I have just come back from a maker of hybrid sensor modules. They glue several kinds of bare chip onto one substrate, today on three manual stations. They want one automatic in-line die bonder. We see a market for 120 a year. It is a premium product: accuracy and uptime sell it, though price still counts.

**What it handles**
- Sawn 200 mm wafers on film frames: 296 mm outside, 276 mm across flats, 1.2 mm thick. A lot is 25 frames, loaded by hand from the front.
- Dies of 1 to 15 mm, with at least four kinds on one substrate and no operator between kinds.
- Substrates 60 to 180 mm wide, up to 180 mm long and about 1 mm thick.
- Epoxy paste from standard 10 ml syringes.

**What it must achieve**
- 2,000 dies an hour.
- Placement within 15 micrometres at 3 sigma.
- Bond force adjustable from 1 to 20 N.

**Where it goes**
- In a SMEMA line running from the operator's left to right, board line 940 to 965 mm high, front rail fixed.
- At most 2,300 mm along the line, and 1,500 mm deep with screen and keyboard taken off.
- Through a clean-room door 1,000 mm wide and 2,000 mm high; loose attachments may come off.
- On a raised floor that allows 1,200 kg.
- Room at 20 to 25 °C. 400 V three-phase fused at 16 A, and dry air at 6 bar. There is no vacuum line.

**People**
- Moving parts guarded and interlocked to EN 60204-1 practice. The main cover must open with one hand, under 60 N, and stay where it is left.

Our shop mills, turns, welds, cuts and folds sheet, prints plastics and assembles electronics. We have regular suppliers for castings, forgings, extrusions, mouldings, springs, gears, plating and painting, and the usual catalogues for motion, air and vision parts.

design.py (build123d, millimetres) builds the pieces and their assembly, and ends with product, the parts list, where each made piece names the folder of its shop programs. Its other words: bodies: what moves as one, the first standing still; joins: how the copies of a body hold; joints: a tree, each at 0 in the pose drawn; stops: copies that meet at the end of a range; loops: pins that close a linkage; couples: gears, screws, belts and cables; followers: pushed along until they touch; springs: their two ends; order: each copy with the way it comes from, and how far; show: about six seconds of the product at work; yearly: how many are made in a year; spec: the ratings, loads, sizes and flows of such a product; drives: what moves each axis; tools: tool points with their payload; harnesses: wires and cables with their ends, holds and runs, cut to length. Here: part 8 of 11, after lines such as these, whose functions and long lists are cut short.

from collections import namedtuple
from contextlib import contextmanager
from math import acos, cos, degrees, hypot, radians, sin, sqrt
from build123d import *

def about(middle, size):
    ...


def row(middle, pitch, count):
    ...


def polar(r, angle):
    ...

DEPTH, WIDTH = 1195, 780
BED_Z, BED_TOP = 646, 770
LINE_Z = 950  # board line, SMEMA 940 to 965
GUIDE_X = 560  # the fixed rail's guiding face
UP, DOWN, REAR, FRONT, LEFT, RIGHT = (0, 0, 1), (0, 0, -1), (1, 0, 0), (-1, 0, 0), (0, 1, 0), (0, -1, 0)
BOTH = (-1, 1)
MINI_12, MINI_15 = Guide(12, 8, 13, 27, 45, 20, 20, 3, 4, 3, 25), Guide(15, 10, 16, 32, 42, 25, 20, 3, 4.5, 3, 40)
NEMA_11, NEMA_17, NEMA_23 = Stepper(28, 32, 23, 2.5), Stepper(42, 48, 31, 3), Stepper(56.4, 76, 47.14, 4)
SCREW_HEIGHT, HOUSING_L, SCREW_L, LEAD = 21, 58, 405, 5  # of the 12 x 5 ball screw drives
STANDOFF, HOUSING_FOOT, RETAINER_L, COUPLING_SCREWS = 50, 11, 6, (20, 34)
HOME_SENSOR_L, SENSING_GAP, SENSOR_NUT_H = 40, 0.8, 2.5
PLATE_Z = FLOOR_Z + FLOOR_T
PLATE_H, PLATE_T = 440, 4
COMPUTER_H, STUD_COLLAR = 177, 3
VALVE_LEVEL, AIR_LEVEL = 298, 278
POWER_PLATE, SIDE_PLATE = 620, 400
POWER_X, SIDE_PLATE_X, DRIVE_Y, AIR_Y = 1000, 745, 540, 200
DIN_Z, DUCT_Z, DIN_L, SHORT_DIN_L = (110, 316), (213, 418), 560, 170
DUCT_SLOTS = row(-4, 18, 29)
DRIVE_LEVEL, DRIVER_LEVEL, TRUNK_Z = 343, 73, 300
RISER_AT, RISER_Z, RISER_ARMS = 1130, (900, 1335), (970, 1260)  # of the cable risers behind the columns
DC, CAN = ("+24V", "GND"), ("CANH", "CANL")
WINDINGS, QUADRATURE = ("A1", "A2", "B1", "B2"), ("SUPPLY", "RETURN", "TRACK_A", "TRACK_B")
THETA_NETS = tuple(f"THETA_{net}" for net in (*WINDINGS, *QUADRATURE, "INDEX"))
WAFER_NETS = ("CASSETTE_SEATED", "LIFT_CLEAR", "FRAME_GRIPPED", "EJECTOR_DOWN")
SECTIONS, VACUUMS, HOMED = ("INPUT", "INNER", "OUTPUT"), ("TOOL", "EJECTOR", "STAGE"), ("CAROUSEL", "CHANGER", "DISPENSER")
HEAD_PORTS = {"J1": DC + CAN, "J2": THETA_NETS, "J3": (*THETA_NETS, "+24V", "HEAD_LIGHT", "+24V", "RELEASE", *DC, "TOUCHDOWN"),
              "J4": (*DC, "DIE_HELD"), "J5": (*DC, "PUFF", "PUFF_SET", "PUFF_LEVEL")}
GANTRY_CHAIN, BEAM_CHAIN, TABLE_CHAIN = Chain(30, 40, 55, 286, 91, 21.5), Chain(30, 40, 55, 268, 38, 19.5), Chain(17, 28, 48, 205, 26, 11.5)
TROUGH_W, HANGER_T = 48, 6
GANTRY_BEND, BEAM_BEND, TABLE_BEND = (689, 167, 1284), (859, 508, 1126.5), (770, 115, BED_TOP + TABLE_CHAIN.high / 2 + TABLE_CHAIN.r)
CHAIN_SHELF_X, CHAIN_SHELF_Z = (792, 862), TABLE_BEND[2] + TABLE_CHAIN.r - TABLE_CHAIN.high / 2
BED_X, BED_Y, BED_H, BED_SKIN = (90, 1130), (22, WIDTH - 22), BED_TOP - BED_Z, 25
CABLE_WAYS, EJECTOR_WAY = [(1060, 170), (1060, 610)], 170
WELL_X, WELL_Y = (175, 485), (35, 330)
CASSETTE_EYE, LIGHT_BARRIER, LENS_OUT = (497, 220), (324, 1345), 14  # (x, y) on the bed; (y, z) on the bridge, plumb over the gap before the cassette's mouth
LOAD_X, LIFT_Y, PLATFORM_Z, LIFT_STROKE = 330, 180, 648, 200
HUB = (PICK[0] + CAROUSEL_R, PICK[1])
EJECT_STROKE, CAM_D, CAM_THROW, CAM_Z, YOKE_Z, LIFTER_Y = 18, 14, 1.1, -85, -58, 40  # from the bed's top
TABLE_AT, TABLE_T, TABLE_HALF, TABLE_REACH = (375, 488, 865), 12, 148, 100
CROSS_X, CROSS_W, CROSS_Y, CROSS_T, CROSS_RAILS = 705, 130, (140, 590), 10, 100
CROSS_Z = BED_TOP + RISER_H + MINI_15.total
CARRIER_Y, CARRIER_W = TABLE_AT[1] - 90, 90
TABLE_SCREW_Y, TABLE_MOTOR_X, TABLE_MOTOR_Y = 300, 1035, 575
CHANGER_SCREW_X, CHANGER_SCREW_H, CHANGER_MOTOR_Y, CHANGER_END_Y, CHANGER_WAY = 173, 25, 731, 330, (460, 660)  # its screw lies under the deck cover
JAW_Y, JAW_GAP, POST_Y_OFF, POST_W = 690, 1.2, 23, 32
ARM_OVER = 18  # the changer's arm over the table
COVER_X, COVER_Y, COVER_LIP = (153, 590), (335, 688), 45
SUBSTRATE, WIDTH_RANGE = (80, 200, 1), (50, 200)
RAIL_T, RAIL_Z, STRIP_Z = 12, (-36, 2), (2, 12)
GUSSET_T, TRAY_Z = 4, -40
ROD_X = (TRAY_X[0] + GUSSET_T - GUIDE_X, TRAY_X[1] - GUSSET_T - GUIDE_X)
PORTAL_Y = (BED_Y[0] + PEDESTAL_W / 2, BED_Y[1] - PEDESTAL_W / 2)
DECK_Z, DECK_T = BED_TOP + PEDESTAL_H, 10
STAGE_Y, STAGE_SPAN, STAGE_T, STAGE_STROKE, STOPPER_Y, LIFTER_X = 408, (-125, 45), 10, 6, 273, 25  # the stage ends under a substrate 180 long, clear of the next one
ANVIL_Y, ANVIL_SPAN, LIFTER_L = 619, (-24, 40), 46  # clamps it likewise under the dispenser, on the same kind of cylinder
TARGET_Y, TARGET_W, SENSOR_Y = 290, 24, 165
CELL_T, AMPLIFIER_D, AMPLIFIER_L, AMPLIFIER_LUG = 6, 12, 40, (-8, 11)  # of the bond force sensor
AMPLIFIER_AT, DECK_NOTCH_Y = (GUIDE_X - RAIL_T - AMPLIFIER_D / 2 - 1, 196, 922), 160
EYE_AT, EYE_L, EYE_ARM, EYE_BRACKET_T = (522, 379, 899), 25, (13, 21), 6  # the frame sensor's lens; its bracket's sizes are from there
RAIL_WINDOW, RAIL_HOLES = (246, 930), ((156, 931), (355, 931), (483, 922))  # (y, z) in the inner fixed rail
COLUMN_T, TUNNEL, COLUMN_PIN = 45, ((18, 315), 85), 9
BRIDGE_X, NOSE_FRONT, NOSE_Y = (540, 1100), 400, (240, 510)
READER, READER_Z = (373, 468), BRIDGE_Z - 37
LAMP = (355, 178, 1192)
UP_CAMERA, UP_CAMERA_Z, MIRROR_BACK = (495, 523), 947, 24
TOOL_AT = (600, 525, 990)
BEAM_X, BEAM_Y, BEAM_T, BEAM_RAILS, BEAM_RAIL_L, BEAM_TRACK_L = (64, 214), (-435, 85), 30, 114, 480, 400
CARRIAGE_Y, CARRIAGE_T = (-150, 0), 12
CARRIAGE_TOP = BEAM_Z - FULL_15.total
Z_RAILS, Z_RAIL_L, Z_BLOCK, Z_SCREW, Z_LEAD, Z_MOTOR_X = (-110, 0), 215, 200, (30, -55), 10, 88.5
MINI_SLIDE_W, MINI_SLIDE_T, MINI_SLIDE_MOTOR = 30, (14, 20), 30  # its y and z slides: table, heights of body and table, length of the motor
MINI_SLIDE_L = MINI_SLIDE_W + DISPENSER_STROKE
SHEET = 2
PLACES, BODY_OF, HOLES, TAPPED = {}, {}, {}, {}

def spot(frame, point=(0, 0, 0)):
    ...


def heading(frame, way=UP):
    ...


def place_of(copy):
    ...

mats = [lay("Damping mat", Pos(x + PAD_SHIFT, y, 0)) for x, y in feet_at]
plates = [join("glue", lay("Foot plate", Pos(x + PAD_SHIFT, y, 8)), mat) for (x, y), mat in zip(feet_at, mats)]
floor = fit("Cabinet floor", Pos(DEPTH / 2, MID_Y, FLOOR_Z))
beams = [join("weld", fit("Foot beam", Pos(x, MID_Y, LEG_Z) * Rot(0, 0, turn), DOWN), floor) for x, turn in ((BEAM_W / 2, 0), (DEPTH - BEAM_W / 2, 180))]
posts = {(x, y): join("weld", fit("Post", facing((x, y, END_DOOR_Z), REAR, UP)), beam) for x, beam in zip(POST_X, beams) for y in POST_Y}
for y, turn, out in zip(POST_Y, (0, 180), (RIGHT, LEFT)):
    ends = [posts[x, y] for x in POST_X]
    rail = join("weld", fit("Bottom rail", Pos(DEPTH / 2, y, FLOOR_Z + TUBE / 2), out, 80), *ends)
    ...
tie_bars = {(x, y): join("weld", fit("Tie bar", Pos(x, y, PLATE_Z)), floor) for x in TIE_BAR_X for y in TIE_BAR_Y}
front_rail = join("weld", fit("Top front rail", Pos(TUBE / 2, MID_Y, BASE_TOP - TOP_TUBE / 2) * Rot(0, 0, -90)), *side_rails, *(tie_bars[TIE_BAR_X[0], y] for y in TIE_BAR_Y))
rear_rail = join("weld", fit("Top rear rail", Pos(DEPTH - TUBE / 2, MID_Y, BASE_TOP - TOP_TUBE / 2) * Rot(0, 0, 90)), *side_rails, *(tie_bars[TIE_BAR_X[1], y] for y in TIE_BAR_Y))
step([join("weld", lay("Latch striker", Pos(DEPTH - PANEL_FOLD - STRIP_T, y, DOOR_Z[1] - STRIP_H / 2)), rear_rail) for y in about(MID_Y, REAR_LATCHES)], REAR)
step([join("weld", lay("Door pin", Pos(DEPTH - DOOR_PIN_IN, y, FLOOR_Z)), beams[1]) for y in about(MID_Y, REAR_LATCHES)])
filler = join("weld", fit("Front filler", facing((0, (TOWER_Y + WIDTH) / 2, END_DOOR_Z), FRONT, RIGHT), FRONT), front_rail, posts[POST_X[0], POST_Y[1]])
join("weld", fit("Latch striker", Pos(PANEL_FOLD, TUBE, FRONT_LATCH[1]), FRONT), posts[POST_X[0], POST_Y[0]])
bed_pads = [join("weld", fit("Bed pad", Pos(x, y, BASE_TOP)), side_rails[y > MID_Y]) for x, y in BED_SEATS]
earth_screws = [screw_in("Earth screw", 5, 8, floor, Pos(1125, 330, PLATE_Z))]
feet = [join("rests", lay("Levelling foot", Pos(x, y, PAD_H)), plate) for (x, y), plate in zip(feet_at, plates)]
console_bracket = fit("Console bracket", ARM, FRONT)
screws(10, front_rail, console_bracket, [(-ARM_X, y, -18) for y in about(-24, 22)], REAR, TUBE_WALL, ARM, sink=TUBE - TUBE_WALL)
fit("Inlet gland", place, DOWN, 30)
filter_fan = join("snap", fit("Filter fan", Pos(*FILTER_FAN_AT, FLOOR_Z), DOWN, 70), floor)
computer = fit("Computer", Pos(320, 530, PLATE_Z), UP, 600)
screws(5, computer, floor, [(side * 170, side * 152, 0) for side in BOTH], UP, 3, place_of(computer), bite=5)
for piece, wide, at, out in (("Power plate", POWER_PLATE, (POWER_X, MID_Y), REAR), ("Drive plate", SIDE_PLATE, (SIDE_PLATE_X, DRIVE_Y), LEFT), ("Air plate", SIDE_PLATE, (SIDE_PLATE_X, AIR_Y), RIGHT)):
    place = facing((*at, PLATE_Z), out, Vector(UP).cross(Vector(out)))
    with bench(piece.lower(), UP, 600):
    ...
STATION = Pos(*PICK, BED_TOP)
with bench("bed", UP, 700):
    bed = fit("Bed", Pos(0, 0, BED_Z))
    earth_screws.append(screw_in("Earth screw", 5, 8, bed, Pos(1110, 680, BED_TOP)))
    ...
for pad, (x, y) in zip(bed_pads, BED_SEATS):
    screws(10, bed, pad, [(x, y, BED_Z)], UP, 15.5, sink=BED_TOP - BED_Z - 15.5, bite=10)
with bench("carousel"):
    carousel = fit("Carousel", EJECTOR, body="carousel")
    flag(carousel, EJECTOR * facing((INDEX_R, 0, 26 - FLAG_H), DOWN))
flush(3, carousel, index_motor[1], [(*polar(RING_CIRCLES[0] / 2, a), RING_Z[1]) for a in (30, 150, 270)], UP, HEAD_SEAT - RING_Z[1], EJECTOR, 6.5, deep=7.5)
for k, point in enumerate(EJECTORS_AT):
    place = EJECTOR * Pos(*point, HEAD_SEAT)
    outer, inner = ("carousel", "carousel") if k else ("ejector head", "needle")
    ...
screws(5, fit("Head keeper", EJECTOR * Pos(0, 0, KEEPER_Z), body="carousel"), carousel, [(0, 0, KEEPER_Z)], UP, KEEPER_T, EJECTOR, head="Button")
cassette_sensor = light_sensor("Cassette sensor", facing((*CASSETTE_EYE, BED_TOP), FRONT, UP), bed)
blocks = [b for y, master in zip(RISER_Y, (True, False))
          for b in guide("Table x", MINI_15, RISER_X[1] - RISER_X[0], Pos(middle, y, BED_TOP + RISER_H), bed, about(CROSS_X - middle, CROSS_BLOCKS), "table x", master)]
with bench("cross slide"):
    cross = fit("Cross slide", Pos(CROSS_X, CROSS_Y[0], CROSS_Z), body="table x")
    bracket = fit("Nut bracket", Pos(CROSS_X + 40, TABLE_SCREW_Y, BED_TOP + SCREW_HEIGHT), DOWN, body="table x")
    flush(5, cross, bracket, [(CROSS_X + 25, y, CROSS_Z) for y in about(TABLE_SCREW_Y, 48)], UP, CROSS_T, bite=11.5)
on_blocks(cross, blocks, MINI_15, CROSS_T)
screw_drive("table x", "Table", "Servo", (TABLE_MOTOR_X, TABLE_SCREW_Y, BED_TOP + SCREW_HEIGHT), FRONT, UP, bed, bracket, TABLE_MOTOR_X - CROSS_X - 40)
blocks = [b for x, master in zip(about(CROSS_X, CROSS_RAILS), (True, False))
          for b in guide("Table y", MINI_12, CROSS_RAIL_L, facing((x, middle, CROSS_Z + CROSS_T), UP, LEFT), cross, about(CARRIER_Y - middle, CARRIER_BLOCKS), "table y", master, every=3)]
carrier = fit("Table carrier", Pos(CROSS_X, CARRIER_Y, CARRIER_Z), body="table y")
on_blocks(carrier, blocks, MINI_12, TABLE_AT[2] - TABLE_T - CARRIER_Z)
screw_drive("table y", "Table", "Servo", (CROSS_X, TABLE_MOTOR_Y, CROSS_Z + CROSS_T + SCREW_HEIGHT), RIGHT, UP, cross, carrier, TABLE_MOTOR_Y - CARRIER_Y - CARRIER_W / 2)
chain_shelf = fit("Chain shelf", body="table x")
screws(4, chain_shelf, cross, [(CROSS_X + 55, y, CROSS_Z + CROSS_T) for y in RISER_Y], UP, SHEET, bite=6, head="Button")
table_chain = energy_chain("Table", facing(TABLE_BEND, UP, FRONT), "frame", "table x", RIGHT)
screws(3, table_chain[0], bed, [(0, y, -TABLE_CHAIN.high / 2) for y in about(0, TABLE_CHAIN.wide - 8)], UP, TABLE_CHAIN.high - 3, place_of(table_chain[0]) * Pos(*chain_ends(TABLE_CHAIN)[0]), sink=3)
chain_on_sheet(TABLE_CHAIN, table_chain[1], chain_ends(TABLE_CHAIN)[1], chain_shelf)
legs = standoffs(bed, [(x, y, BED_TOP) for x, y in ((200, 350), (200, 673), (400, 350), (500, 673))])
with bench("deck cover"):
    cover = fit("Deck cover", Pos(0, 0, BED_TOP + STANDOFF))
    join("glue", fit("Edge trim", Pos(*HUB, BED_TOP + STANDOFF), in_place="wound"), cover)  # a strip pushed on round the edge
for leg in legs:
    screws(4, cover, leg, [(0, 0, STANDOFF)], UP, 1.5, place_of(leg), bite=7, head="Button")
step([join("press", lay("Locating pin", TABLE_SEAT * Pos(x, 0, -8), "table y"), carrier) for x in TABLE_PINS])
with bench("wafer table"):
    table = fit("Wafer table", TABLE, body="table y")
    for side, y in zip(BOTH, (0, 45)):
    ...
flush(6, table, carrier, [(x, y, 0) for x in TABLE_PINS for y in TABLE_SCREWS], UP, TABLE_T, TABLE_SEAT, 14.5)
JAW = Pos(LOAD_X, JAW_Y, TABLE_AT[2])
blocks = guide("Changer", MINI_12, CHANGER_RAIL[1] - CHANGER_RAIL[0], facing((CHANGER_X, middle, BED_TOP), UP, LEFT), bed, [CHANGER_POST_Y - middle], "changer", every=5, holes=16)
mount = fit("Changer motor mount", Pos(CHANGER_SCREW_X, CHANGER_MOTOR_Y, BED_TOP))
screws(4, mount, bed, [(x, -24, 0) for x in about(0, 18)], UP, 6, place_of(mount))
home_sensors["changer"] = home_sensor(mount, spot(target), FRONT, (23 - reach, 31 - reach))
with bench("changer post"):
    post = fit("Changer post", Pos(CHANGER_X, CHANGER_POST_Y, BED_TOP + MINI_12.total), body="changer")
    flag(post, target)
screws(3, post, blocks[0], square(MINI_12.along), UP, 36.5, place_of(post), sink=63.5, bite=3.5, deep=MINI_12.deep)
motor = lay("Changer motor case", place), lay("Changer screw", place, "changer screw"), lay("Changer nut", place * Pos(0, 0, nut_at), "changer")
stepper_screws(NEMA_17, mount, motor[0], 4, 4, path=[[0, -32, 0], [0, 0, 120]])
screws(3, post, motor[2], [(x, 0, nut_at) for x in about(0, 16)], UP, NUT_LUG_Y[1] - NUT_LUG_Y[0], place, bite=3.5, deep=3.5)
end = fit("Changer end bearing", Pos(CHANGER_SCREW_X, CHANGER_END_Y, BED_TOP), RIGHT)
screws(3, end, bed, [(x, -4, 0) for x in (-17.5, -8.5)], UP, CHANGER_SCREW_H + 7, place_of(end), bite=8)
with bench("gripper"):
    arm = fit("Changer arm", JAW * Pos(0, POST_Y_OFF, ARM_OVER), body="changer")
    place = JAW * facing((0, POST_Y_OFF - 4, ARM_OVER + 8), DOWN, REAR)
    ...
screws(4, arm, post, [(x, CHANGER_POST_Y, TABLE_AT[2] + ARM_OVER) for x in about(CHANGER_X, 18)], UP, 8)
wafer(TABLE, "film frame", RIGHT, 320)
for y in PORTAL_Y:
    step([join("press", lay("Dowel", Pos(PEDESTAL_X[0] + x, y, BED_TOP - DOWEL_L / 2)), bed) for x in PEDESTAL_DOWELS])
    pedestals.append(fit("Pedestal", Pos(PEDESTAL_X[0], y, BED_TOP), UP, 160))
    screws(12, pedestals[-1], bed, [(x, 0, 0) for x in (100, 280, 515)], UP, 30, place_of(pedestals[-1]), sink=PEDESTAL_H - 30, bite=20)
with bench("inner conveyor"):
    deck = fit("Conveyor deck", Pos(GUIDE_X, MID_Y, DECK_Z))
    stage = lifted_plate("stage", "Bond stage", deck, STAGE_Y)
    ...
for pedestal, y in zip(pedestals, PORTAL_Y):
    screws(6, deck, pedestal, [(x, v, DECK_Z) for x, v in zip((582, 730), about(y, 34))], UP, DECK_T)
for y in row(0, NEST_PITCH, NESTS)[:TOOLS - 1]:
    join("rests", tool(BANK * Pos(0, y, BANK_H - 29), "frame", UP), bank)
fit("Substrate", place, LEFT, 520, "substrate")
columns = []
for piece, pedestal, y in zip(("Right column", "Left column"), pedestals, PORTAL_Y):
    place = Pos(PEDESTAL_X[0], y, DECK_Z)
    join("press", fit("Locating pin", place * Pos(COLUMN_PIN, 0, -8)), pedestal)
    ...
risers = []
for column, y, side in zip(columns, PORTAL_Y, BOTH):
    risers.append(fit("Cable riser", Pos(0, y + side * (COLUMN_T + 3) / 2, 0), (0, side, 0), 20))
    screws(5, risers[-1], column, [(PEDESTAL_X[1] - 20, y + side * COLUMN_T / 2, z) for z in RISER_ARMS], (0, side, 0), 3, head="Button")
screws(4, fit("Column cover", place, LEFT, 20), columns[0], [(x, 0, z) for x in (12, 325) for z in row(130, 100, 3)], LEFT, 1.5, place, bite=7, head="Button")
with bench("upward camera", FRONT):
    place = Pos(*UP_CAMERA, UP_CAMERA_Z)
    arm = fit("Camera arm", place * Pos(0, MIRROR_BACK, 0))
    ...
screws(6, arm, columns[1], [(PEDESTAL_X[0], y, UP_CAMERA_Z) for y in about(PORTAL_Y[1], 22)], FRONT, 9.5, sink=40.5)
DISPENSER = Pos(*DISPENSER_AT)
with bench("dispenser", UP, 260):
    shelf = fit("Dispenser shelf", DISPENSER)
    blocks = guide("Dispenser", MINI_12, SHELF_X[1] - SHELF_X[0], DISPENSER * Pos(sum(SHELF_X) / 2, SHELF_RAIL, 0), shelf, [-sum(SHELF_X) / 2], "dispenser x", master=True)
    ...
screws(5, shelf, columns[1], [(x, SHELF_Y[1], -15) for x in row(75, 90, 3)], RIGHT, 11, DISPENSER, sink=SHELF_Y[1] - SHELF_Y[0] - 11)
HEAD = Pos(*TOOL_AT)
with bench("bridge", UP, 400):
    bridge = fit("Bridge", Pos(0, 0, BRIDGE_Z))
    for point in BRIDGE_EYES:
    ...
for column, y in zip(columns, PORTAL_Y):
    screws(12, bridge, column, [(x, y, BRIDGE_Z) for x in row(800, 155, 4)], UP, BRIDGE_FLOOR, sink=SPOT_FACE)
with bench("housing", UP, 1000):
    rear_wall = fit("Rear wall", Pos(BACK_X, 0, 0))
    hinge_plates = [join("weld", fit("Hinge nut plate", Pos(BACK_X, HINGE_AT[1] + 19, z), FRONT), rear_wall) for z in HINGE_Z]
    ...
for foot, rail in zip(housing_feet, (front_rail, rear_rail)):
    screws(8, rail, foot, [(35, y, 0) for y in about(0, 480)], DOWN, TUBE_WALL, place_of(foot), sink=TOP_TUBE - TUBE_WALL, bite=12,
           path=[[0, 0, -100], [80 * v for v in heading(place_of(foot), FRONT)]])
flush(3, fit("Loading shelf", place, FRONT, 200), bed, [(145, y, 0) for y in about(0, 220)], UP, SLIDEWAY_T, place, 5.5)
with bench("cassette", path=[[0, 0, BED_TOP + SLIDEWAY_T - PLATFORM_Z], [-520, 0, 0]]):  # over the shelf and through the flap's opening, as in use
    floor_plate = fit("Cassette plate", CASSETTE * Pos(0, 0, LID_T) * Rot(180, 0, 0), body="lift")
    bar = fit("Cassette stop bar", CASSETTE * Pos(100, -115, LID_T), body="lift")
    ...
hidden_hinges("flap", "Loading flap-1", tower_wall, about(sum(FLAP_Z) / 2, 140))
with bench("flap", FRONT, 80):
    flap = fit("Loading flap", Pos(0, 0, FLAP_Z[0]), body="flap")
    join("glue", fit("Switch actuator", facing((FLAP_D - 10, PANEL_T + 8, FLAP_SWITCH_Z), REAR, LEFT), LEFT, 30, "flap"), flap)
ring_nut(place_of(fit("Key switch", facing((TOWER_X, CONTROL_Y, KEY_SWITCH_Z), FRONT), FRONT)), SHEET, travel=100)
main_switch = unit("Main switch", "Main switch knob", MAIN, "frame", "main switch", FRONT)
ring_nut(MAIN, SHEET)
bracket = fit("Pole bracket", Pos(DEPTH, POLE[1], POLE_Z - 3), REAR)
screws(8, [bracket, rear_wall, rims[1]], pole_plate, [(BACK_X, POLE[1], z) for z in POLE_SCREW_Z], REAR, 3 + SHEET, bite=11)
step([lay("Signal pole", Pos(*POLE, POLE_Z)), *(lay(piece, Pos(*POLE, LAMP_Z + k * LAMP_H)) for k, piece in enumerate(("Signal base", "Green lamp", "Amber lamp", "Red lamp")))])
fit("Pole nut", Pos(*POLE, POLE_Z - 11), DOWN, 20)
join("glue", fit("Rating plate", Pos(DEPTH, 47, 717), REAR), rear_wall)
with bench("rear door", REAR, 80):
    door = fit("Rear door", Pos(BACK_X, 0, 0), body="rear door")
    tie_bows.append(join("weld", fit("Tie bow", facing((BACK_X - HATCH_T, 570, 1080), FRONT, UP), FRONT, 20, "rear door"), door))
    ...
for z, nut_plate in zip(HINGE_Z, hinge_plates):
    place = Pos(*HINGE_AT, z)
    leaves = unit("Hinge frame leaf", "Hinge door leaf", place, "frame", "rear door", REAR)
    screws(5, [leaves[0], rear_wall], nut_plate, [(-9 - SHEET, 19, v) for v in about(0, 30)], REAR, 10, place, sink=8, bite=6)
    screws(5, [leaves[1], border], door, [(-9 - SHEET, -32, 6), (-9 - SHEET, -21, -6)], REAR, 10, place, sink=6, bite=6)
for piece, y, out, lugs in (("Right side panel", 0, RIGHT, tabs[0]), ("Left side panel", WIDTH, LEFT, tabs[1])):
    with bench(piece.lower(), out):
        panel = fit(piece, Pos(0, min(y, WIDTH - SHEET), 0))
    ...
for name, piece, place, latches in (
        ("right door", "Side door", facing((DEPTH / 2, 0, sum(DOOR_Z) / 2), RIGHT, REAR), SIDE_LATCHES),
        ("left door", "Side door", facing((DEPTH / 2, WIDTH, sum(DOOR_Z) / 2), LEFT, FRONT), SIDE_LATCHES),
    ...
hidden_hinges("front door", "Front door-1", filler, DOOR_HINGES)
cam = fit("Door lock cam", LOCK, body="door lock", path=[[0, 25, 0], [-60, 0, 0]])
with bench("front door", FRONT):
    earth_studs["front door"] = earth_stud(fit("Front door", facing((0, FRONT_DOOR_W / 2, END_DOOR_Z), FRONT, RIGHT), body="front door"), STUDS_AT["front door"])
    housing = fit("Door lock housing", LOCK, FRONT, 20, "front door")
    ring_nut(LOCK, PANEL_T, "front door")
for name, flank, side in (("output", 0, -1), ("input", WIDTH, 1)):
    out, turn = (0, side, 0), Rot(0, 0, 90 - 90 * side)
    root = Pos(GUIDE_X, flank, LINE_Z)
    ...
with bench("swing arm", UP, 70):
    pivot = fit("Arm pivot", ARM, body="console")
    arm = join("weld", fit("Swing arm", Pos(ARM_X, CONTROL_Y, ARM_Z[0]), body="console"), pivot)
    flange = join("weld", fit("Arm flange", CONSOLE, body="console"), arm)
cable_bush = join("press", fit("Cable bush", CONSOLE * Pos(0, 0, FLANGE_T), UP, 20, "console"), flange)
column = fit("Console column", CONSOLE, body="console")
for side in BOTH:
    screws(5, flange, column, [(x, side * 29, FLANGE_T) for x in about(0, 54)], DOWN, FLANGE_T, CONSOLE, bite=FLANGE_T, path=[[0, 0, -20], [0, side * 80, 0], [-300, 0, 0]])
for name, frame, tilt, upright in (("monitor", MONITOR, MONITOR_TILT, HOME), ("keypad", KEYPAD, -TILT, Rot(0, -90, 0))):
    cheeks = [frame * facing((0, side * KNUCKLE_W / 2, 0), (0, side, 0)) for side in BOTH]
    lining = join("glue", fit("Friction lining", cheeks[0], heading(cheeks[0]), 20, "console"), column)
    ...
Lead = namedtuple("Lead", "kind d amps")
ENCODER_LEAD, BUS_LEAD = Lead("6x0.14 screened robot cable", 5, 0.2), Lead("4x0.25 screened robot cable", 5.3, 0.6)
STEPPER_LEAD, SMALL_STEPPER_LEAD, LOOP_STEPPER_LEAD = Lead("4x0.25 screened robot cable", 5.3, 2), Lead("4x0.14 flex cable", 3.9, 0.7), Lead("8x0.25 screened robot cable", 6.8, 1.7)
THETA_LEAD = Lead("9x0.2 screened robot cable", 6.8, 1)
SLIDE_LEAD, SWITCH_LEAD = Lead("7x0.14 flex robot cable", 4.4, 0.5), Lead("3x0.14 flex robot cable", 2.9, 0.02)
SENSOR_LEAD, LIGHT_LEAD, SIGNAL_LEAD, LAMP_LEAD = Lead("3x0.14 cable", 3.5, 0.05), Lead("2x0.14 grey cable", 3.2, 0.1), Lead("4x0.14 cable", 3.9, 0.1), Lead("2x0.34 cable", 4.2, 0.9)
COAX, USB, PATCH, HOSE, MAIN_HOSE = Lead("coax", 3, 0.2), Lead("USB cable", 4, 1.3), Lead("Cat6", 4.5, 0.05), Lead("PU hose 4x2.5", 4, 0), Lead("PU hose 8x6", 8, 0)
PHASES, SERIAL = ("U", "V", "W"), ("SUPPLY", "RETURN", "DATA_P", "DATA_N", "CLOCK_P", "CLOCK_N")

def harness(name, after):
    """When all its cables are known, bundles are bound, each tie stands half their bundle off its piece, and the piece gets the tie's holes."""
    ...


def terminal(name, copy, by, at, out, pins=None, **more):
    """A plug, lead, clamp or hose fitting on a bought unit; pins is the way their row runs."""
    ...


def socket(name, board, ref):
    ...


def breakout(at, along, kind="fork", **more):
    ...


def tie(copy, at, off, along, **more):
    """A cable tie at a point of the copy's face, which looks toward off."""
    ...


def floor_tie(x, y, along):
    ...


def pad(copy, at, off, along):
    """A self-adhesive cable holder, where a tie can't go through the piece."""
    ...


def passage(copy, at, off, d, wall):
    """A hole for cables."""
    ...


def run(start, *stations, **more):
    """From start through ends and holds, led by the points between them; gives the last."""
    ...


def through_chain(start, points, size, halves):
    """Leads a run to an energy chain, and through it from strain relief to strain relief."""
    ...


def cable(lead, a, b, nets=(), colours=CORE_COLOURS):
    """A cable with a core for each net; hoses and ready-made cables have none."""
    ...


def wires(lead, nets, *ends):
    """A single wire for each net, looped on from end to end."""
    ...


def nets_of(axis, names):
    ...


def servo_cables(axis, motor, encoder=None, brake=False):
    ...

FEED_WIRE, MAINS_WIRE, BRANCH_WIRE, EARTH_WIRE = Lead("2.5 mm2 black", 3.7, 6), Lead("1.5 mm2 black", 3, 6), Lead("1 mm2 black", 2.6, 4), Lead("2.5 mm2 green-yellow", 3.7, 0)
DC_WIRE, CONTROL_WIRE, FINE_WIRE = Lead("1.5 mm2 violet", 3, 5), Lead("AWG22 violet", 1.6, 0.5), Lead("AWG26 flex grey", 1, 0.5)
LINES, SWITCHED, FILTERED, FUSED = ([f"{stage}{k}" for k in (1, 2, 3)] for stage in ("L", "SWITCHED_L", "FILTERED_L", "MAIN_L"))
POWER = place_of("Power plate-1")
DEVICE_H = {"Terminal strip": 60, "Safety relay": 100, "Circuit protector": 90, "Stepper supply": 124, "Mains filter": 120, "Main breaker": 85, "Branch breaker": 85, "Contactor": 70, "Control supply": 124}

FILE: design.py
with harness("Power plate", "@air plate"):
    taps, last = ({}, {}), None
    for copy in (copy for copy in BODY_OF if copy.rpartition("-")[0] in DEVICE_H):
        u, level, _ = spot(POWER.inverse() * place_of(copy))
        for duct, side in enumerate(BOTH if level == DIN_Z[1] else (1,)):
            clamps = terminal(f"{copy.lower().replace('-', ' ')} {'top' if side > 0 else 'foot'}", copy, "ferrule",
                              spot(POWER, (u, level + side * DEVICE_H[copy.rpartition('-')[0]] / 2, 20)), (0, 0, side), LEFT, pitch=4)
            taps[duct].setdefault(min(DUCT_SLOTS, key=lambda slot: abs(slot - u)), []).append(clamps)
    for duct, level in enumerate(DUCT_Z):
        for slot in sorted(taps[duct], reverse=not duct):
            at, turn = spot(POWER, (slot, level, 22)), duct and slot == min(taps[1])
            if not last:
                last, first = taps[duct][slot][0], [at]
                continue
            round_end = [spot(POWER, (-DIN_L / 2 - 14, z, 22)) for z in about(sum(DUCT_Z) / 2, 175)] if turn else first
            last, first = run(last, *round_end, breakout(at, LEFT, "duct"), **({"cover": "spiral"} if turn else {} if first else {"in": f"Wiring duct-{duct + 1}"})), []
            for clamps in taps[duct][slot]:
                run(last, clamps)
    feeds = [terminal(f"drive {k} supply", f"Servo drive-{k}", "pluggable 5.08 8", spot(place_of(f"Servo drive-{k}"), (0, 75, 112)), UP, LEFT) for k in range(6, 0, -1)]
    run(last, spot(POWER, (DIN_L / 2 + 10, DUCT_Z[1] + 10, 22)), (POWER_X - 20, 680, 585), *feeds, cover="sleeve")
    wires(FEED_WIRE, SWITCHED, "terminal strip 2 top", "main breaker 1 foot")
    wires(MAINS_WIRE, FUSED, "main breaker 1 top", "mains filter 1 top")
    wires(MAINS_WIRE, ["PE"], "terminal strip 2 top", "mains filter 1 foot")
    for k, net in enumerate([*FILTERED, FILTERED[2]], 1):
        wires(MAINS_WIRE, [net], "mains filter 1 foot", f"branch breaker {k} foot")
    for k, (load, users) in enumerate((("DRIVES", feeds), ("STEPPERS", ["stepper supply 1 top"])), 1):
        wires(BRANCH_WIRE, [f"{load}_L"], f"branch breaker {k} top", "contactor 1 top")
        wires(BRANCH_WIRE, [f"{load}_LINK"], "contactor 1 foot", "contactor 2 foot")
        wires(BRANCH_WIRE, [f"{load}_LIVE"], "contactor 2 top", *users)
        wires(BRANCH_WIRE, ["N", "PE"], "terminal strip 2 top", *users)
    wires(BRANCH_WIRE, ["CONTROL_L"], "branch breaker 3 top", "control supply 1 foot")
    wires(BRANCH_WIRE, ["N", "PE"], "terminal strip 2 top", "control supply 1 foot")
    wires(BRANCH_WIRE, ["COMPUTER_L"], "branch breaker 4 top", "terminal strip 2 top")
    wires(DC_WIRE, ["SUPPLY_24V"], "control supply 1 top", "circuit protector 1 top")
    wires(DC_WIRE, ["GND"], "control supply 1 top", "terminal strip 1 top")
    wires(DC_WIRE, ["+24V"], "circuit protector 1 top", "terminal strip 1 top")
    wires(BRANCH_WIRE, ["DRIVES_24V"], "circuit protector 1 top", *feeds)
    wires(CONTROL_WIRE, ["RELAY_24V"], "circuit protector 1 top", "safety relay 1 top")
    wires(BRANCH_WIRE, ["GND"], "terminal strip 1 top", *feeds)
    wires(CONTROL_WIRE, ["GND"], "terminal strip 1 top", "safety relay 1 top", "circuit protector 1 top")
    wires(CONTROL_WIRE, ["QUICK_STOP", "STO_1", "STO_2"], "safety relay 1 top", *feeds)
    wires(BRANCH_WIRE, ["GND"], "terminal strip 1 top", "contactor 1 foot", "contactor 2 foot")
    wires(CONTROL_WIRE, ["MIRROR_LINK"], "contactor 1 top", "contactor 2 top")
    for k in (1, 2):
        wires(CONTROL_WIRE, [f"COIL_{k}", f"MIRROR_{k}"], "safety relay 1 top", f"contactor {k} foot")

# ---- Wiring: the motion bus, from the computer through the stepper drivers and the servo drives ----
jack = ("Computer-1", (520, 660, 270), REAR)
for k, (copy, deep, levels) in enumerate([*((f"Stepper driver-{k}", 115, (12, -12)) for k in (1, 2, 3)), *((f"Servo drive-{k}", 135, (-30, 0)) for k in range(6, 0, -1))], 1):
    inlet, outlet = ((copy, spot(place_of(copy), (0, level, deep)), LEFT) for level in levels)
    with harness(f"Motion bus {k}", "@air plate"):
        source, sink = (terminal(f"bus {k} {role}", on, "RJ45", at, out, UP, keyed="label") for role, (on, at, out) in (("out", jack), ("in", inlet)))
        cable(PATCH, source, run(source, *([(790, 700, 310)] if k == 4 else []), sink))
    jack = outlet

# ---- Wiring: the machine's cable tree ----
with harness("Machine", "@bridge"):
    # Along the drive plate
    trunk = [tie("Drive plate-1", (x, DRIVE_Y, TRUNK_Z), LEFT, REAR) for x in row(750, 60, 7)]
    run(*trunk)
    for name, by, y in (("head picture", "BNC", 520), ("wafer picture", "BNC", 545), ("upward picture", "BNC", 570), ("reader port", "USB-A", 595), ("dispenser picture", "BNC", 620)):
        run(trunk[0], (480, y, 360), terminal(name, computer, by, (440, y, PLATE_Z + COMPUTER_H), UP, REAR, keyed="label"))
    for k, axis in enumerate(("gantry x", "gantry y", "head z", "table x", "table y", "lift"), 1):
        for role, by, deep in (("drive", "pluggable 3.81 6", 35), ("feedback", "D-sub 9", 85)):
            run(trunk[k], terminal(f"{axis} {role}", f"Servo drive-{k}", by, spot(place_of(f"Servo drive-{k}"), (10, -75, deep)), DOWN, LEFT, keyed="label"))
    drivers = [run(trunk[k + 1], terminal(f"driver {k}", f"Stepper driver-{k}", "pluggable 3.81 20", spot(place_of(f"Stepper driver-{k}"), (0, 55, 56)), UP, LEFT, keyed="coding pins"))
               for k in (1, 2, 3)]
    small_axes = run(trunk[2], terminal("small axes", "Stepper driver-1", "pluggable 3.81 18", spot(place_of("Stepper driver-1"), (15, 55, 56)), UP, LEFT, keyed="coding pins"))
    limits = run(trunk[2], terminal("limits", "Stepper driver-2", "pluggable 3.81 6", spot(place_of("Stepper driver-2"), (15, 55, 56)), UP, LEFT, keyed="coding pins"))
    head_bus, sensors, vacuums, lights, field_bus, homes, wafer_sensors = (run(trunk[k], socket(name, "Machine board", ref)) for name, ref, k in (
        ("head bus", "J2", 4), ("sensors", "J3", 4), ("vacuums", "J4", 5), ("lights", "J5", 6), ("field bus", "J8", 6), ("homes", "J9", 3), ("wafer sensors", "J10", 5)))
    cable(BUS_LEAD, field_bus, run(trunk[0], (500, 500, 350), terminal("CAN port", computer, "D-sub 9", (440, 480, PLATE_Z + COMPUTER_H), UP, LEFT)), ["GND", *CAN, "GND"])

    # Behind the power plate to the valves, the ejector, the lift and the changer
    crossing = run(trunk[-1], *(tie("Power plate-1", (POWER_X - PLATE_T, y, TRUNK_Z), FRONT, LEFT) for y in (470, 340)))
    air_plate = run(crossing, (968, 295, 290), (925, 250, 300), tie("Air plate-1", (820, AIR_Y + PLATE_T, 310), LEFT, REAR))
    air_top = run(air_plate, *(tie("Air plate-1", (665, AIR_Y + PLATE_T, z), LEFT, UP) for z in (350, 530)))
    valves = run(air_top, (665, 185, 590), terminal("valves", "Valve island-1", "fitting", (655, 165, PLATE_Z + VALVE_LEVEL + 45), UP, REAR, pitch=10), cover="ties")
    cable(BUS_LEAD, field_bus, run(air_top, (700, 185, 590), terminal("valve bus", "Valve island-1", "M12 4", (728, 160, PLATE_Z + VALVE_LEVEL + 45), UP)), DC + CAN)
    ejector = run(trunk[0], *(tie("Drive plate-1", (SIDE_PLATE_X - SIDE_PLATE / 2, DRIVE_Y - 22, z), FRONT, UP) for z in (425, 545)))
    cable(LOOP_STEPPER_LEAD, drivers[0], run(ejector, terminal("index motor", index_motor[0], "lead", (*HUB, BED_TOP - NEMA_17.long), DOWN)), nets_of("carousel", WINDINGS + QUADRATURE))
    cable(SMALL_STEPPER_LEAD, small_axes, run(ejector, terminal("cam motor", cam_motor[0], "lead", spot(CAM, (NEMA_11.side / 2, 0, -25)), DOWN)), nets_of("cam", WINDINGS))
    cable(HOSE, valves, run(ejector, (512, 472, 690), terminal("ejector cylinder", "Ejector cylinder-1", "fitting", spot(STATION, (12.5, LIFTER_Y, -30)), REAR)))
    run(ejector, (515, 400, 660), (495, 385, 715), terminal("ejector cap", "Hose nipple-1", "fitting", spot(place_of("Hose nipple-1"), (0, 0, 10)), RIGHT, after="Hose nipple-1"))
    low = run(air_plate, floor_tie(640, 285, REAR))
    servo_cables("lift", run(low, (510, 280, 140), terminal("lift motor", "Brake servo case-1", "lead", (WELL_X[1] - SCREW_HEIGHT, LIFT_Y + 20, 150), LEFT)), brake=True)
    passage(bed, (*CHANGER_WAY, BED_TOP), UP, 30, BED_SKIN + 1)
    under_cover = run(ejector, (500, 600, 660), (*CHANGER_WAY, BED_TOP - 12), tie("Deck cover-1", (360, CHANGER_WAY[1], BED_TOP + STANDOFF), DOWN, REAR))
    cable(LOOP_STEPPER_LEAD, drivers[1], run(under_cover, terminal("changer motor", "Changer motor case-1", "M12 8", (CHANGER_SCREW_X + NEMA_17.side / 2, CHANGER_MOTOR_Y + 20, BED_TOP + CHANGER_SCREW_H), REAR)),
          nets_of("changer", WINDINGS + QUADRATURE))
    lane, on_cover = COVER_X[0] + 15, BED_TOP + STANDOFF + 1.5
    on_arm = run(under_cover, (290, 690, 810), (250, 700, 822), tie("Deck cover-1", (lane + 50, 620, on_cover), UP, LEFT), (lane + 25, 490, on_cover + 3),
                 tie("Deck cover-1", (lane, 530, on_cover), UP, LEFT), (lane, 750, 858),
                 tie("Changer arm-1", (lane, JAW_Y + POST_Y_OFF, TABLE_AT[2] + ARM_OVER + 8), UP, LEFT))
    cable(HOSE, valves, run(on_arm, (200, 680, 900), terminal("jaw cylinder", "Jaw cylinder-1", "fitting", spot(JAW, (-9, POST_Y_OFF - 4, 44)), FRONT)))

    # Up through the bed on the right: wafer table, deck and gantry
    well = run(crossing, tie("Power plate-1", (POWER_X - PLATE_T, CABLE_WAYS[0][1], 480), FRONT, UP), (1010, CABLE_WAYS[0][1], 610), breakout((*CABLE_WAYS[0], 730), UP))
    servo_cables("table x", run(well, terminal("table x motor", "Servo case-1", "lead", (TABLE_MOTOR_X + 45, TABLE_SCREW_Y - 20, BED_TOP + SCREW_HEIGHT), RIGHT)))
    table_ties = [tie(chain_shelf, (CHAIN_SHELF_X[1] - 12, y, CHAIN_SHELF_Z), UP, LEFT) for y in (180, 330, 550)]
    run(through_chain(well, [(1040, 140, 795)], TABLE_CHAIN, table_chain), (838, 122, 873), *table_ties)
    servo_cables("table y", run(table_ties[2], terminal("table y motor", "Servo case-2", "lead", (CROSS_X + 20, TABLE_MOTOR_Y + 55, CROSS_Z + CROSS_T + SCREW_HEIGHT), REAR)))
    cable(HOSE, valves, run(table_ties[1], (812, 465, 872), tie(table, (CROSS_X + 74, CARRIER_Y, TABLE_AT[2]), UP, LEFT), (740, 368, 869), tie(table, (600, 470, TABLE_AT[2]), UP, LEFT), (578, 548, 874),
                            terminal("clamp cylinder", "Clamp cylinder-1", "fitting", spot(place_of("Clamp cylinder-1"), (0, 0, -62)), LEFT, after="@wafer table")))
    right_ties, left_ties = ([tie(riser, (RISER_AT, y + side * COLUMN_T / 2, z), (0, -side, 0), UP) for z in row(1120, 190, 3)] for riser, y, side in zip(risers, PORTAL_Y, BOTH))
    run(well, (1080, 155, 810), *right_ties)
    deck_edge = run(right_ties[0], (1085, 90, 985), breakout((1000, 135, 955), REAR))
    for k, name in enumerate(VACUUMS, 1):
        generator, place = f"Vacuum generator-{k}", place_of(f"Vacuum generator-{k}")
        cable(SIGNAL_LEAD, vacuums, run(deck_edge, terminal(f"generator {k}", generator, "lead", spot(place, (19, 0, 62)), REAR)), [*DC, f"{name}_SUCK", f"{name}_TIGHT"])
        cable(HOSE, valves, run(deck_edge, terminal(f"venturi {k}", generator, "fitting", spot(place, (19, 0, 30)), REAR, UP, pitch=14)))
    cable(HOSE, "venturi 2", "ejector cap")
    deck_ties = [tie(deck, (x, y, DECK_Z), DOWN, REAR) for x, y in ((890, 250), (790, 280), (660, 322))]
    under_deck = run(deck_edge, (950, 220, 915), *deck_ties)
    for y in (322, 583, 678):
        passage(deck, (GUIDE_X + 26, y, DECK_Z), DOWN, 24, DECK_T)
    for name, copy, y, out in (("stopper", "Stopper cylinder-1", STOPPER_Y + 9, LEFT), ("stage cylinder", "Stage cylinder-1", STAGE_Y - LIFTER_L / 2, RIGHT)):
        cable(HOSE, valves, run(under_deck, (GUIDE_X + 27, 322, DECK_Z + 5), terminal(name, copy, "fitting", (GUIDE_X + LIFTER_X, y, 924), out, after=copy)))
    under_deck = run(under_deck, *(tie(deck, (x, y, DECK_Z), DOWN, LEFT, after=bank) for x, y in ((620, 420), (590, 545))))
    cable(HOSE, "venturi 3", run(under_deck, (590, 587, 915), terminal("stage", "Hose nipple-2", "fitting", spot(place_of("Hose nipple-2"), (0, 0, 10)), LEFT)))
    cable(SENSOR_LEAD, sensors, run(under_deck, (580, 586, 915), terminal("inner sensor", "Substrate sensor-1", "lead", spot(place_of("Substrate sensor-1"), (14, 12, 0)), LEFT)), [*DC, "INNER_FULL"])
    cable(HOSE, valves, run(under_deck, (GUIDE_X + 26, 660, DECK_Z - 8), (GUIDE_X + 26, 682, DECK_Z + 8),
                            terminal("anvil cylinder", "Stage cylinder-2", "fitting", (GUIDE_X + LIFTER_X, ANVIL_Y + LIFTER_L / 2, 920), LEFT, after="Stage cylinder-2")))

    # The gantry
    on_beam = through_chain(right_ties[2], [(RISER_AT + 10, 130, 1400), (RISER_AT + 10, 215, 1335)], GANTRY_CHAIN, gantry_chain)
    trough_tie = run(on_beam, (860, 180, 1248), tie(trough, (BEAM_BEND[0] + TROUGH_W / 2 - SHEET, 270, 1242), FRONT, LEFT))
    servo_cables("gantry x", run(trough_tie, (870, 335, 1238), (850, 366, 1262), terminal("gantry coil", "Gantry motor coil-1", "lead", (782, 368, 1292), REAR)),  # both rise between the buffers
                 run(trough_tie, (868, 325, 1240), (850, 356, 1262), pad("Saddle-1", (803, 350, 1283), UP, (*polar(1, 20), 0)), terminal("gantry read head", "Gantry read head-1", "lead", (709, 320, 1296), REAR)))
    on_head = through_chain(run(on_beam, tie("Trough hanger-1", (852, TOOL_AT[1] + BEAM_Y[0], 1228), LEFT, UP)), [], BEAM_CHAIN, beam_chain)
    on_head = run(on_head, (848, 415, 1073), breakout((795, 400, 1078), REAR))
    for x in (739, 822):
        passage("Head carriage-1", (x, 450, TOOL_AT[2] + CARRIAGE_TOP), UP, 14, CARRIAGE_T)
    servo_cables("gantry y", *(run(on_head, (750, 420, 1100), terminal(name, copy, by, (x, 450, TOOL_AT[2] + CARRIAGE_TOP), DOWN))
                               for name, copy, by, x in (("beam coil", "Beam motor coil-1", "M8 4", 739), ("beam read head", "Beam read head-1", "M8 6", 822))))
    servo_cables("head z", run(on_head, terminal("head z motor", z_motor[0], "lead", spot(HEAD, (Z_MOTOR_X + 20, Z_SCREW[1], 120)), REAR)), brake=True)
    cable(BUS_LEAD, head_bus, run(on_head, socket("head node", "Head board", "J1")), DC + CAN)
    cable(THETA_LEAD, drivers[0], run(on_head, socket("theta in", "Head board", "J2")), THETA_NETS)

    # The bond head; a hanging loop crosses to its slide
    head_back = run(on_head, breakout((715, 372, 1125), UP))
    to_slide, to_switch, to_puff = (run(head_back, socket(name, "Head board", ref)) for name, ref in (("slide port", "J3"), ("switch port", "J4"), ("puff port", "J5")))
    wires(FINE_WIRE, HEAD_PORTS["J5"], to_puff, run(head_back, terminal("puff regulator", valve, "lead", (660, 362, 1135), REAR)))
    puff = run(head_back, terminal("puff ports", valve, "fitting", (660, 356, 1106), REAR, LEFT, pitch=10))
    cover_side = run(head_back, (685, 366, 1190), tie("Head cover-1", (638, 374, 1212), RIGHT, REAR))
    cover_front = run(cover_side, (582, 368, 1220), tie("Head cover-1", (589, 392, 1192), FRONT, UP))
    wires(FINE_WIRE, HEAD_PORTS["J4"], to_switch, run(cover_front, (574, 415, 1135), terminal("vacuum switch", switch, "lead", (571, 436, 1157), DOWN), cover="grey sleeve"))
    gauge = run(cover_front, (582, 422, 1120), terminal("switch ports", switch, "fitting", (582, 447, 1157), DOWN, LEFT, pitch=10))
    on_slide = run(cover_side, tie("Head cover-1", (604, 374, 1186), RIGHT, UP))
    on_slide = run(on_slide, (606, 405, 1080), tie("Head slide-1", (617, 440, 1190), FRONT, UP))
    cable(COAX, "head picture", run(on_slide, (602, 458, 1225), terminal("head camera", head_camera, "SMA", (600, 477, 1145), UP)))
    on_slide = run(on_slide, (608, 468, 1232), tie("Head slide-1", (617, 499, 1190), FRONT, UP))
    wires(FINE_WIRE, THETA_NETS, to_slide, run(on_slide, terminal("theta motor", theta_motor[0], "lead", (604, 513, 1131), UP)))
    spindle_front = run(on_slide, (598, 498, 1145), breakout((573, 498, 1095), UP))
    wires(FINE_WIRE, ["+24V", "HEAD_LIGHT"], to_slide, run(spindle_front, terminal("head light", "Lens ring light-1", "lead", (576, 477, 1041), FRONT)))
    wires(FINE_WIRE, ["+24V", "RELEASE"], to_slide, run(spindle_front, terminal("brushes", "Brush block-1", "lead", (575.5, 525, 1053), UP)))
    wires(FINE_WIRE, [*DC, "TOUCHDOWN"], to_slide, run(on_slide, terminal("touchdown sensor", "Touchdown sensor-1", "lead", spot(place_of("Touchdown sensor-1"), (0, 0, 10)), UP)))
    spindle_port = run(on_slide, (590, 499, 1152), (556, 508, 1130), terminal("spindle", "Hose nipple-3", "fitting", spot(place_of("Hose nipple-3"), (0, 0, 10)), FRONT))
    for a, b in ((valves, puff), ("venturi 1", puff), (puff, gauge), (gauge, spindle_port)):
        cable(HOSE, a, b)

    # Up through the bed on the left: bridge, cameras and dispenser
    run(trunk[-1], tie("Power plate-1", (POWER_X - PLATE_T, CABLE_WAYS[1][1], 480), FRONT, UP), (1010, CABLE_WAYS[1][1], 610), (*CABLE_WAYS[1], 760), *left_ties)
    on_bridge = run(left_ties[2], *(tie(bridge, (x, 694, 1380), LEFT, REAR) for x in (1040, 880, 740, 600)))
    bridge_front = run(on_bridge, (530, 700, 1390), tie(bridge, (541.4, 620, 1395), FRONT, LEFT))
    nose = run(bridge_front, breakout((485, 520, 1455), LEFT))
    cable(COAX, "wafer picture", run(nose, terminal("wafer camera", wafer_camera, "SMA", spot(place_of(wafer_camera), (0, 0, 105)), UP)))
    run(nose, terminal("wafer light", wafer_camera, "lead", spot(place_of(wafer_camera), (-9, 9, 105)), UP))
    passage(bridge, (NOSE_FRONT + 40, NOSE_Y[0], LAMP[2] + 165), RIGHT, 10, 22)
    run(nose, (505, 400, 1400), terminal("work lamp", lamp, "ferrule", (NOSE_FRONT + 40, NOSE_Y[0], LAMP[2] + 165), LEFT, UP, after=lamp, pitch=3.5))
    drop = (READER[0] + 12, READER[1] + 66)
    passage("Cable tray-1", (*drop, READER_Z), DOWN, 14, 1.5)
    in_tray = run(bridge_front, (430, 548, 1380), tie("Cable tray-1", (NOSE_FRONT - 1.5, 545, 1320), FRONT, UP))
    cable(USB, "reader port", run(in_tray, (*drop, 1275), terminal("code reader", "Code reader-1", "micro USB", (drop[0], READER[1] + 27, 1115), LEFT, exit=list(UP))))
    inner_face = PORTAL_Y[1] - COLUMN_T / 2
    column_foot = run(on_bridge, (522, 684, 1335), (536, 692, 1275), *(tie(columns[1], (545, inner_face, z), RIGHT, UP) for z in (1230, 1050)))
    cable(COAX, "upward picture", run(column_foot, (530, 690, 965), terminal("upward camera", upward_camera, "SMA", spot(place_of(upward_camera), (0, 0, 105)), LEFT, after=upward_camera)))
    run(column_foot, *(tie("Camera arm-1", (UP_CAMERA[0], y, UP_CAMERA_Z + 21), UP, LEFT) for y in (660, 590)), terminal("upward light", "Upward ring light-1", "lead", (UP_CAMERA[0], UP_CAMERA[1] + 23, 971), LEFT))
    for lead, name in ((LIGHT_LEAD, "upward light"), (LIGHT_LEAD, "wafer light"), (LAMP_LEAD, "work lamp")):
        cable(lead, lights, name, ["+24V", name.upper().replace(" ", "_")])
    on_carriage = run(on_bridge, (505, 695, 1335), *(tie(columns[1], (x, inner_face, 1285), RIGHT, REAR) for x in (620, 790)), (920, 692, 1200),
                      tie("Dispenser carriage-1", spot(DISPENSER, (39, 43, MINI_12.total + 8)), UP, REAR))
    cable(STEPPER_LEAD, drivers[1], run(on_carriage, (668, 688, 1158), (628, 668, 1178), terminal("dispenser motor", "Dispenser motor case-1", "lead", spot(DISPENSER, (-NEMA_23.side / 2, -10, 87)), FRONT)),
          nets_of("dispenser", WINDINGS))
    top = MINI_SLIDE_L / 2 + 1 + MINI_SLIDE_MOTOR
    for axis, copy, points, at, out in (("dispenser y", "Electric slide body-1", [], (0, 4, top - 8), REAR), ("dispenser z", "Electric slide body-2", [(668, 684, 1152), (632, 662, 1165)], (-12, 0, top), UP)):
        cable(SLIDE_LEAD, small_axes, run(on_carriage, *points, terminal(f"{axis} motor", copy, "lead", spot(place_of(copy), at), out)), nets_of(axis, (*WINDINGS, "SUPPLY", "RETURN", "HOME")))
    cable(HOSE, valves, run(on_carriage, (668, 686, 1154), (612, 662, 1165), terminal("syringe", "Syringe-1", "fitting", spot(place_of("Syringe-1"), (0, 0, 122)), UP)))
    cable(COAX, "dispenser picture", run(on_carriage, (668, 690, 1154), (600, 680, 1180), (572, 650, 1180), terminal("dispenser camera", dispenser_camera, "SMA", spot(place_of(dispenser_camera), (0, 0, 105)), UP)))

    # The home sensors. Needle cam and conveyor widths find their zero against a stop, theta by its encoder's index, the servo axes by their encoders
    for (name, sensor), hold in zip(home_sensors.items(), (ejector, under_cover, column_foot)):
        lead = terminal(f"{name} home", sensor, "lead", spot(place_of(sensor), (0, 0, -HOME_SENSOR_L)), heading(place_of(sensor), DOWN))
        cable(SENSOR_LEAD, homes, run(hold, lead), [*DC, f"{name.upper()}_HOME"])

    # The frame sensor, through the fixed rail's window, and the bond force sensor, through the deck's notch
    drops = (GUIDE_X + 28, RAIL_WINDOW[0] - 4, DECK_Z), (AMPLIFIER_AT[0], DECK_NOTCH_Y, DECK_Z)
    passage(deck, drops[0], DOWN, 24, DECK_T)
    cable(SENSOR_LEAD, homes, run(deck_ties[1], tie(deck, (650, drops[0][1], DECK_Z), DOWN, REAR), Vector(drops[0]) + (0, 0, 6), (GUIDE_X - RAIL_T / 2, *RAIL_WINDOW), (530, 272, 922),
                                  tie(deck, (537, 320, DECK_Z + DECK_T), UP, LEFT, after=frame_sensor),
                                  terminal("frame sensor", frame_sensor, "lead", spot(place_of(frame_sensor), (0, 0, EYE_L)), UP)), [*DC, "FRAME_SEEN"])
    output = terminal("force output", amplifier, "lead", spot(place_of(amplifier), (0, -AMPLIFIER_L / 2, 0)), RIGHT)
    cable(SENSOR_LEAD, homes, run(deck_ties[0], *(tie(deck, (x, drops[1][1], DECK_Z), DOWN, REAR) for x in (740, 610)), Vector(drops[1]) + (0, 0, 5), output), [*DC, "BOND_FORCE"])

    # The plate sensors on the moving rail go to the width motor's limit inputs
    drop = Vector(GUIDE_X + ROD_X[1] + 6, 440, DECK_Z)
    passage(deck, drop, DOWN, 14, DECK_T)
    rail_ties = [tie("Inner moving rail-1", (GUIDE_X + SUBSTRATE[0] + RAIL_T, y, LINE_Z - 19), REAR, LEFT) for y in row(410, 140, 3)]  # between the belt's strands
    run(deck_ties[0], (825, 290, DECK_Z - 8), tie(deck, (drop.X - 18, 370, DECK_Z), DOWN, LEFT), drop + (-5, -12, -10), drop + (0, 0, 5), drop + (0, -12, 20),
        tie(deck, drop + (0, -50, DECK_T), UP, LEFT), (800, 260, 918), (730, 195, 918), (670, 220, 922), *rail_ties)
    for (name, sensor), on_rail in zip(plate_sensors.items(), rail_ties[::2]):
        lead = terminal(f"{name} limit", sensor, "lead", spot(place_of(sensor), (0, 0, -HOME_SENSOR_L)), REAR)
        cable(SWITCH_LEAD, limits, run(on_rail, lead), nets_of(name, ("SUPPLY", "RETURN", "LIMIT")))

    # Wafer handling. The lift moves only with the cassette seated and the beam before its mouth clear, the changer pulls only with a frame in its jaws, and table and carousel move only with the ejector down
    drop = (CASSETTE_EYE[0] + 73, CASSETTE_EYE[1])
    passage(bed, (*drop, BED_TOP), UP, 30, BED_SKIN + 1)
    ways = ((SENSOR_LEAD, cassette_sensor, (LENS_OUT, 0, -7), REAR, air_top, (*drop, BED_Z + 40), (*drop, BED_TOP - 10)),
            (SENSOR_LEAD, protrusion_sensor, (LENS_OUT, 0, -7), UP, nose, (410, 450, 1445), tie(bridge, (NOSE_FRONT, 385, 1400), FRONT, LEFT)),
            (SWITCH_LEAD, jaw_switch, (6, -3, 1.6), FRONT, on_arm, (200, 684, 897), (280, 720, 908)),
            (SWITCH_LEAD, ejector_switch, (6, 3, 1.6), REAR, ejector, (512, 490, 700)))
    for net, (lead, sensor, at, out, *way) in zip(WAFER_NETS, ways):
        cable(lead, wafer_sensors, run(*way, terminal(net.lower().replace("_", " "), sensor, "lead", spot(place_of(sensor), at), out)), [*DC, net])

    # The conveyors' motors and sensors, reached outside the columns
    for name, k, riser_tie, column, y, flank, side in zip(("output", "input"), (2, 3), (right_ties[0], left_ties[0]), columns, PORTAL_Y, (0, WIDTH), BOTH):
        out, tray, later = (0, side, 0), f"Tray floor-{k - 1}", f"@{name} conveyor"
        outside = run(riser_tie, (1085, flank - side * 20, 885), tie(column, (945, y + side * COLUMN_T / 2, 915), out, REAR))
        passage(f"Tray end plate-{k - 1}", (760, flank + side * 8, 896), out, 14, 6)
        under_tray = run(outside, (790, flank - side * 13, 896), tie(tray, (760, flank + side * 45, LINE_Z + TRAY_Z - 2), DOWN, LEFT))
        for role, piece in (("belt", "Small stepper case"), ("width", "Width motor case")):
            number = k + (role == "belt")
            lead_at = spot(place_of(f"{piece}-{number}"), (-NEMA_11.side / 2, 0, -22))
            passage(f"Motor box-{k}", (*lead_at[:2], LINE_Z + TRAY_Z), DOWN, 12, 11)
            passage(tray, (*lead_at[:2], LINE_Z + TRAY_Z), UP, 12, 2)
            cable(SMALL_STEPPER_LEAD, drivers[2], run(under_tray, (785, flank + side * 80, 885), terminal(f"{name} {role} motor", f"{piece}-{number}", "JST PH 4", lead_at, DOWN, after=f"@{name} motors", keyed="label")),
                  nets_of(f"{name} {role}", WINDINGS))
            if side < 0:
                motor = f"{piece}-{number - 1}"
                cable(SMALL_STEPPER_LEAD, drivers[1], run(outside, terminal(f"inner {role} motor", motor, "lead", spot(place_of(motor), (0, -9, -NEMA_11.long)), (*polar(1, -45 * (role == "width")), 0))), nets_of(f"inner {role}", WINDINGS))
        lead_at = spot(place_of(f"Substrate sensor-{k}"), (14, 0, -7))
        passage(tray, (*lead_at[:2], LINE_Z + TRAY_Z), UP, 12, 2)
        cable(SENSOR_LEAD, sensors, run(under_tray, *(tie(tray, (x, flank + side * far, LINE_Z + TRAY_Z - 2), DOWN, LEFT) for x, far in ((680, 220), (590, 400))),
                                        terminal(f"{name} sensor", f"Substrate sensor-{k}", "M5 3", lead_at, DOWN, after=later)), [*DC, f"{name.upper()}_FULL"])
with harness("Load cell", frame_sensor):
    gauges = terminal("load cell", load_cell, "lead", spot(place_of(load_cell), (0, -TARGET_W / 2, CELL_T / 2)), RIGHT)
    cable(Lead("4x0.08 screened grey cable", 3, 0.02), gauges, run(gauges, terminal("force input", amplifier, "lead", spot(place_of(amplifier), (0, AMPLIFIER_L / 2, 0)), LEFT)), nets_of("cell", SERIAL[:4]))
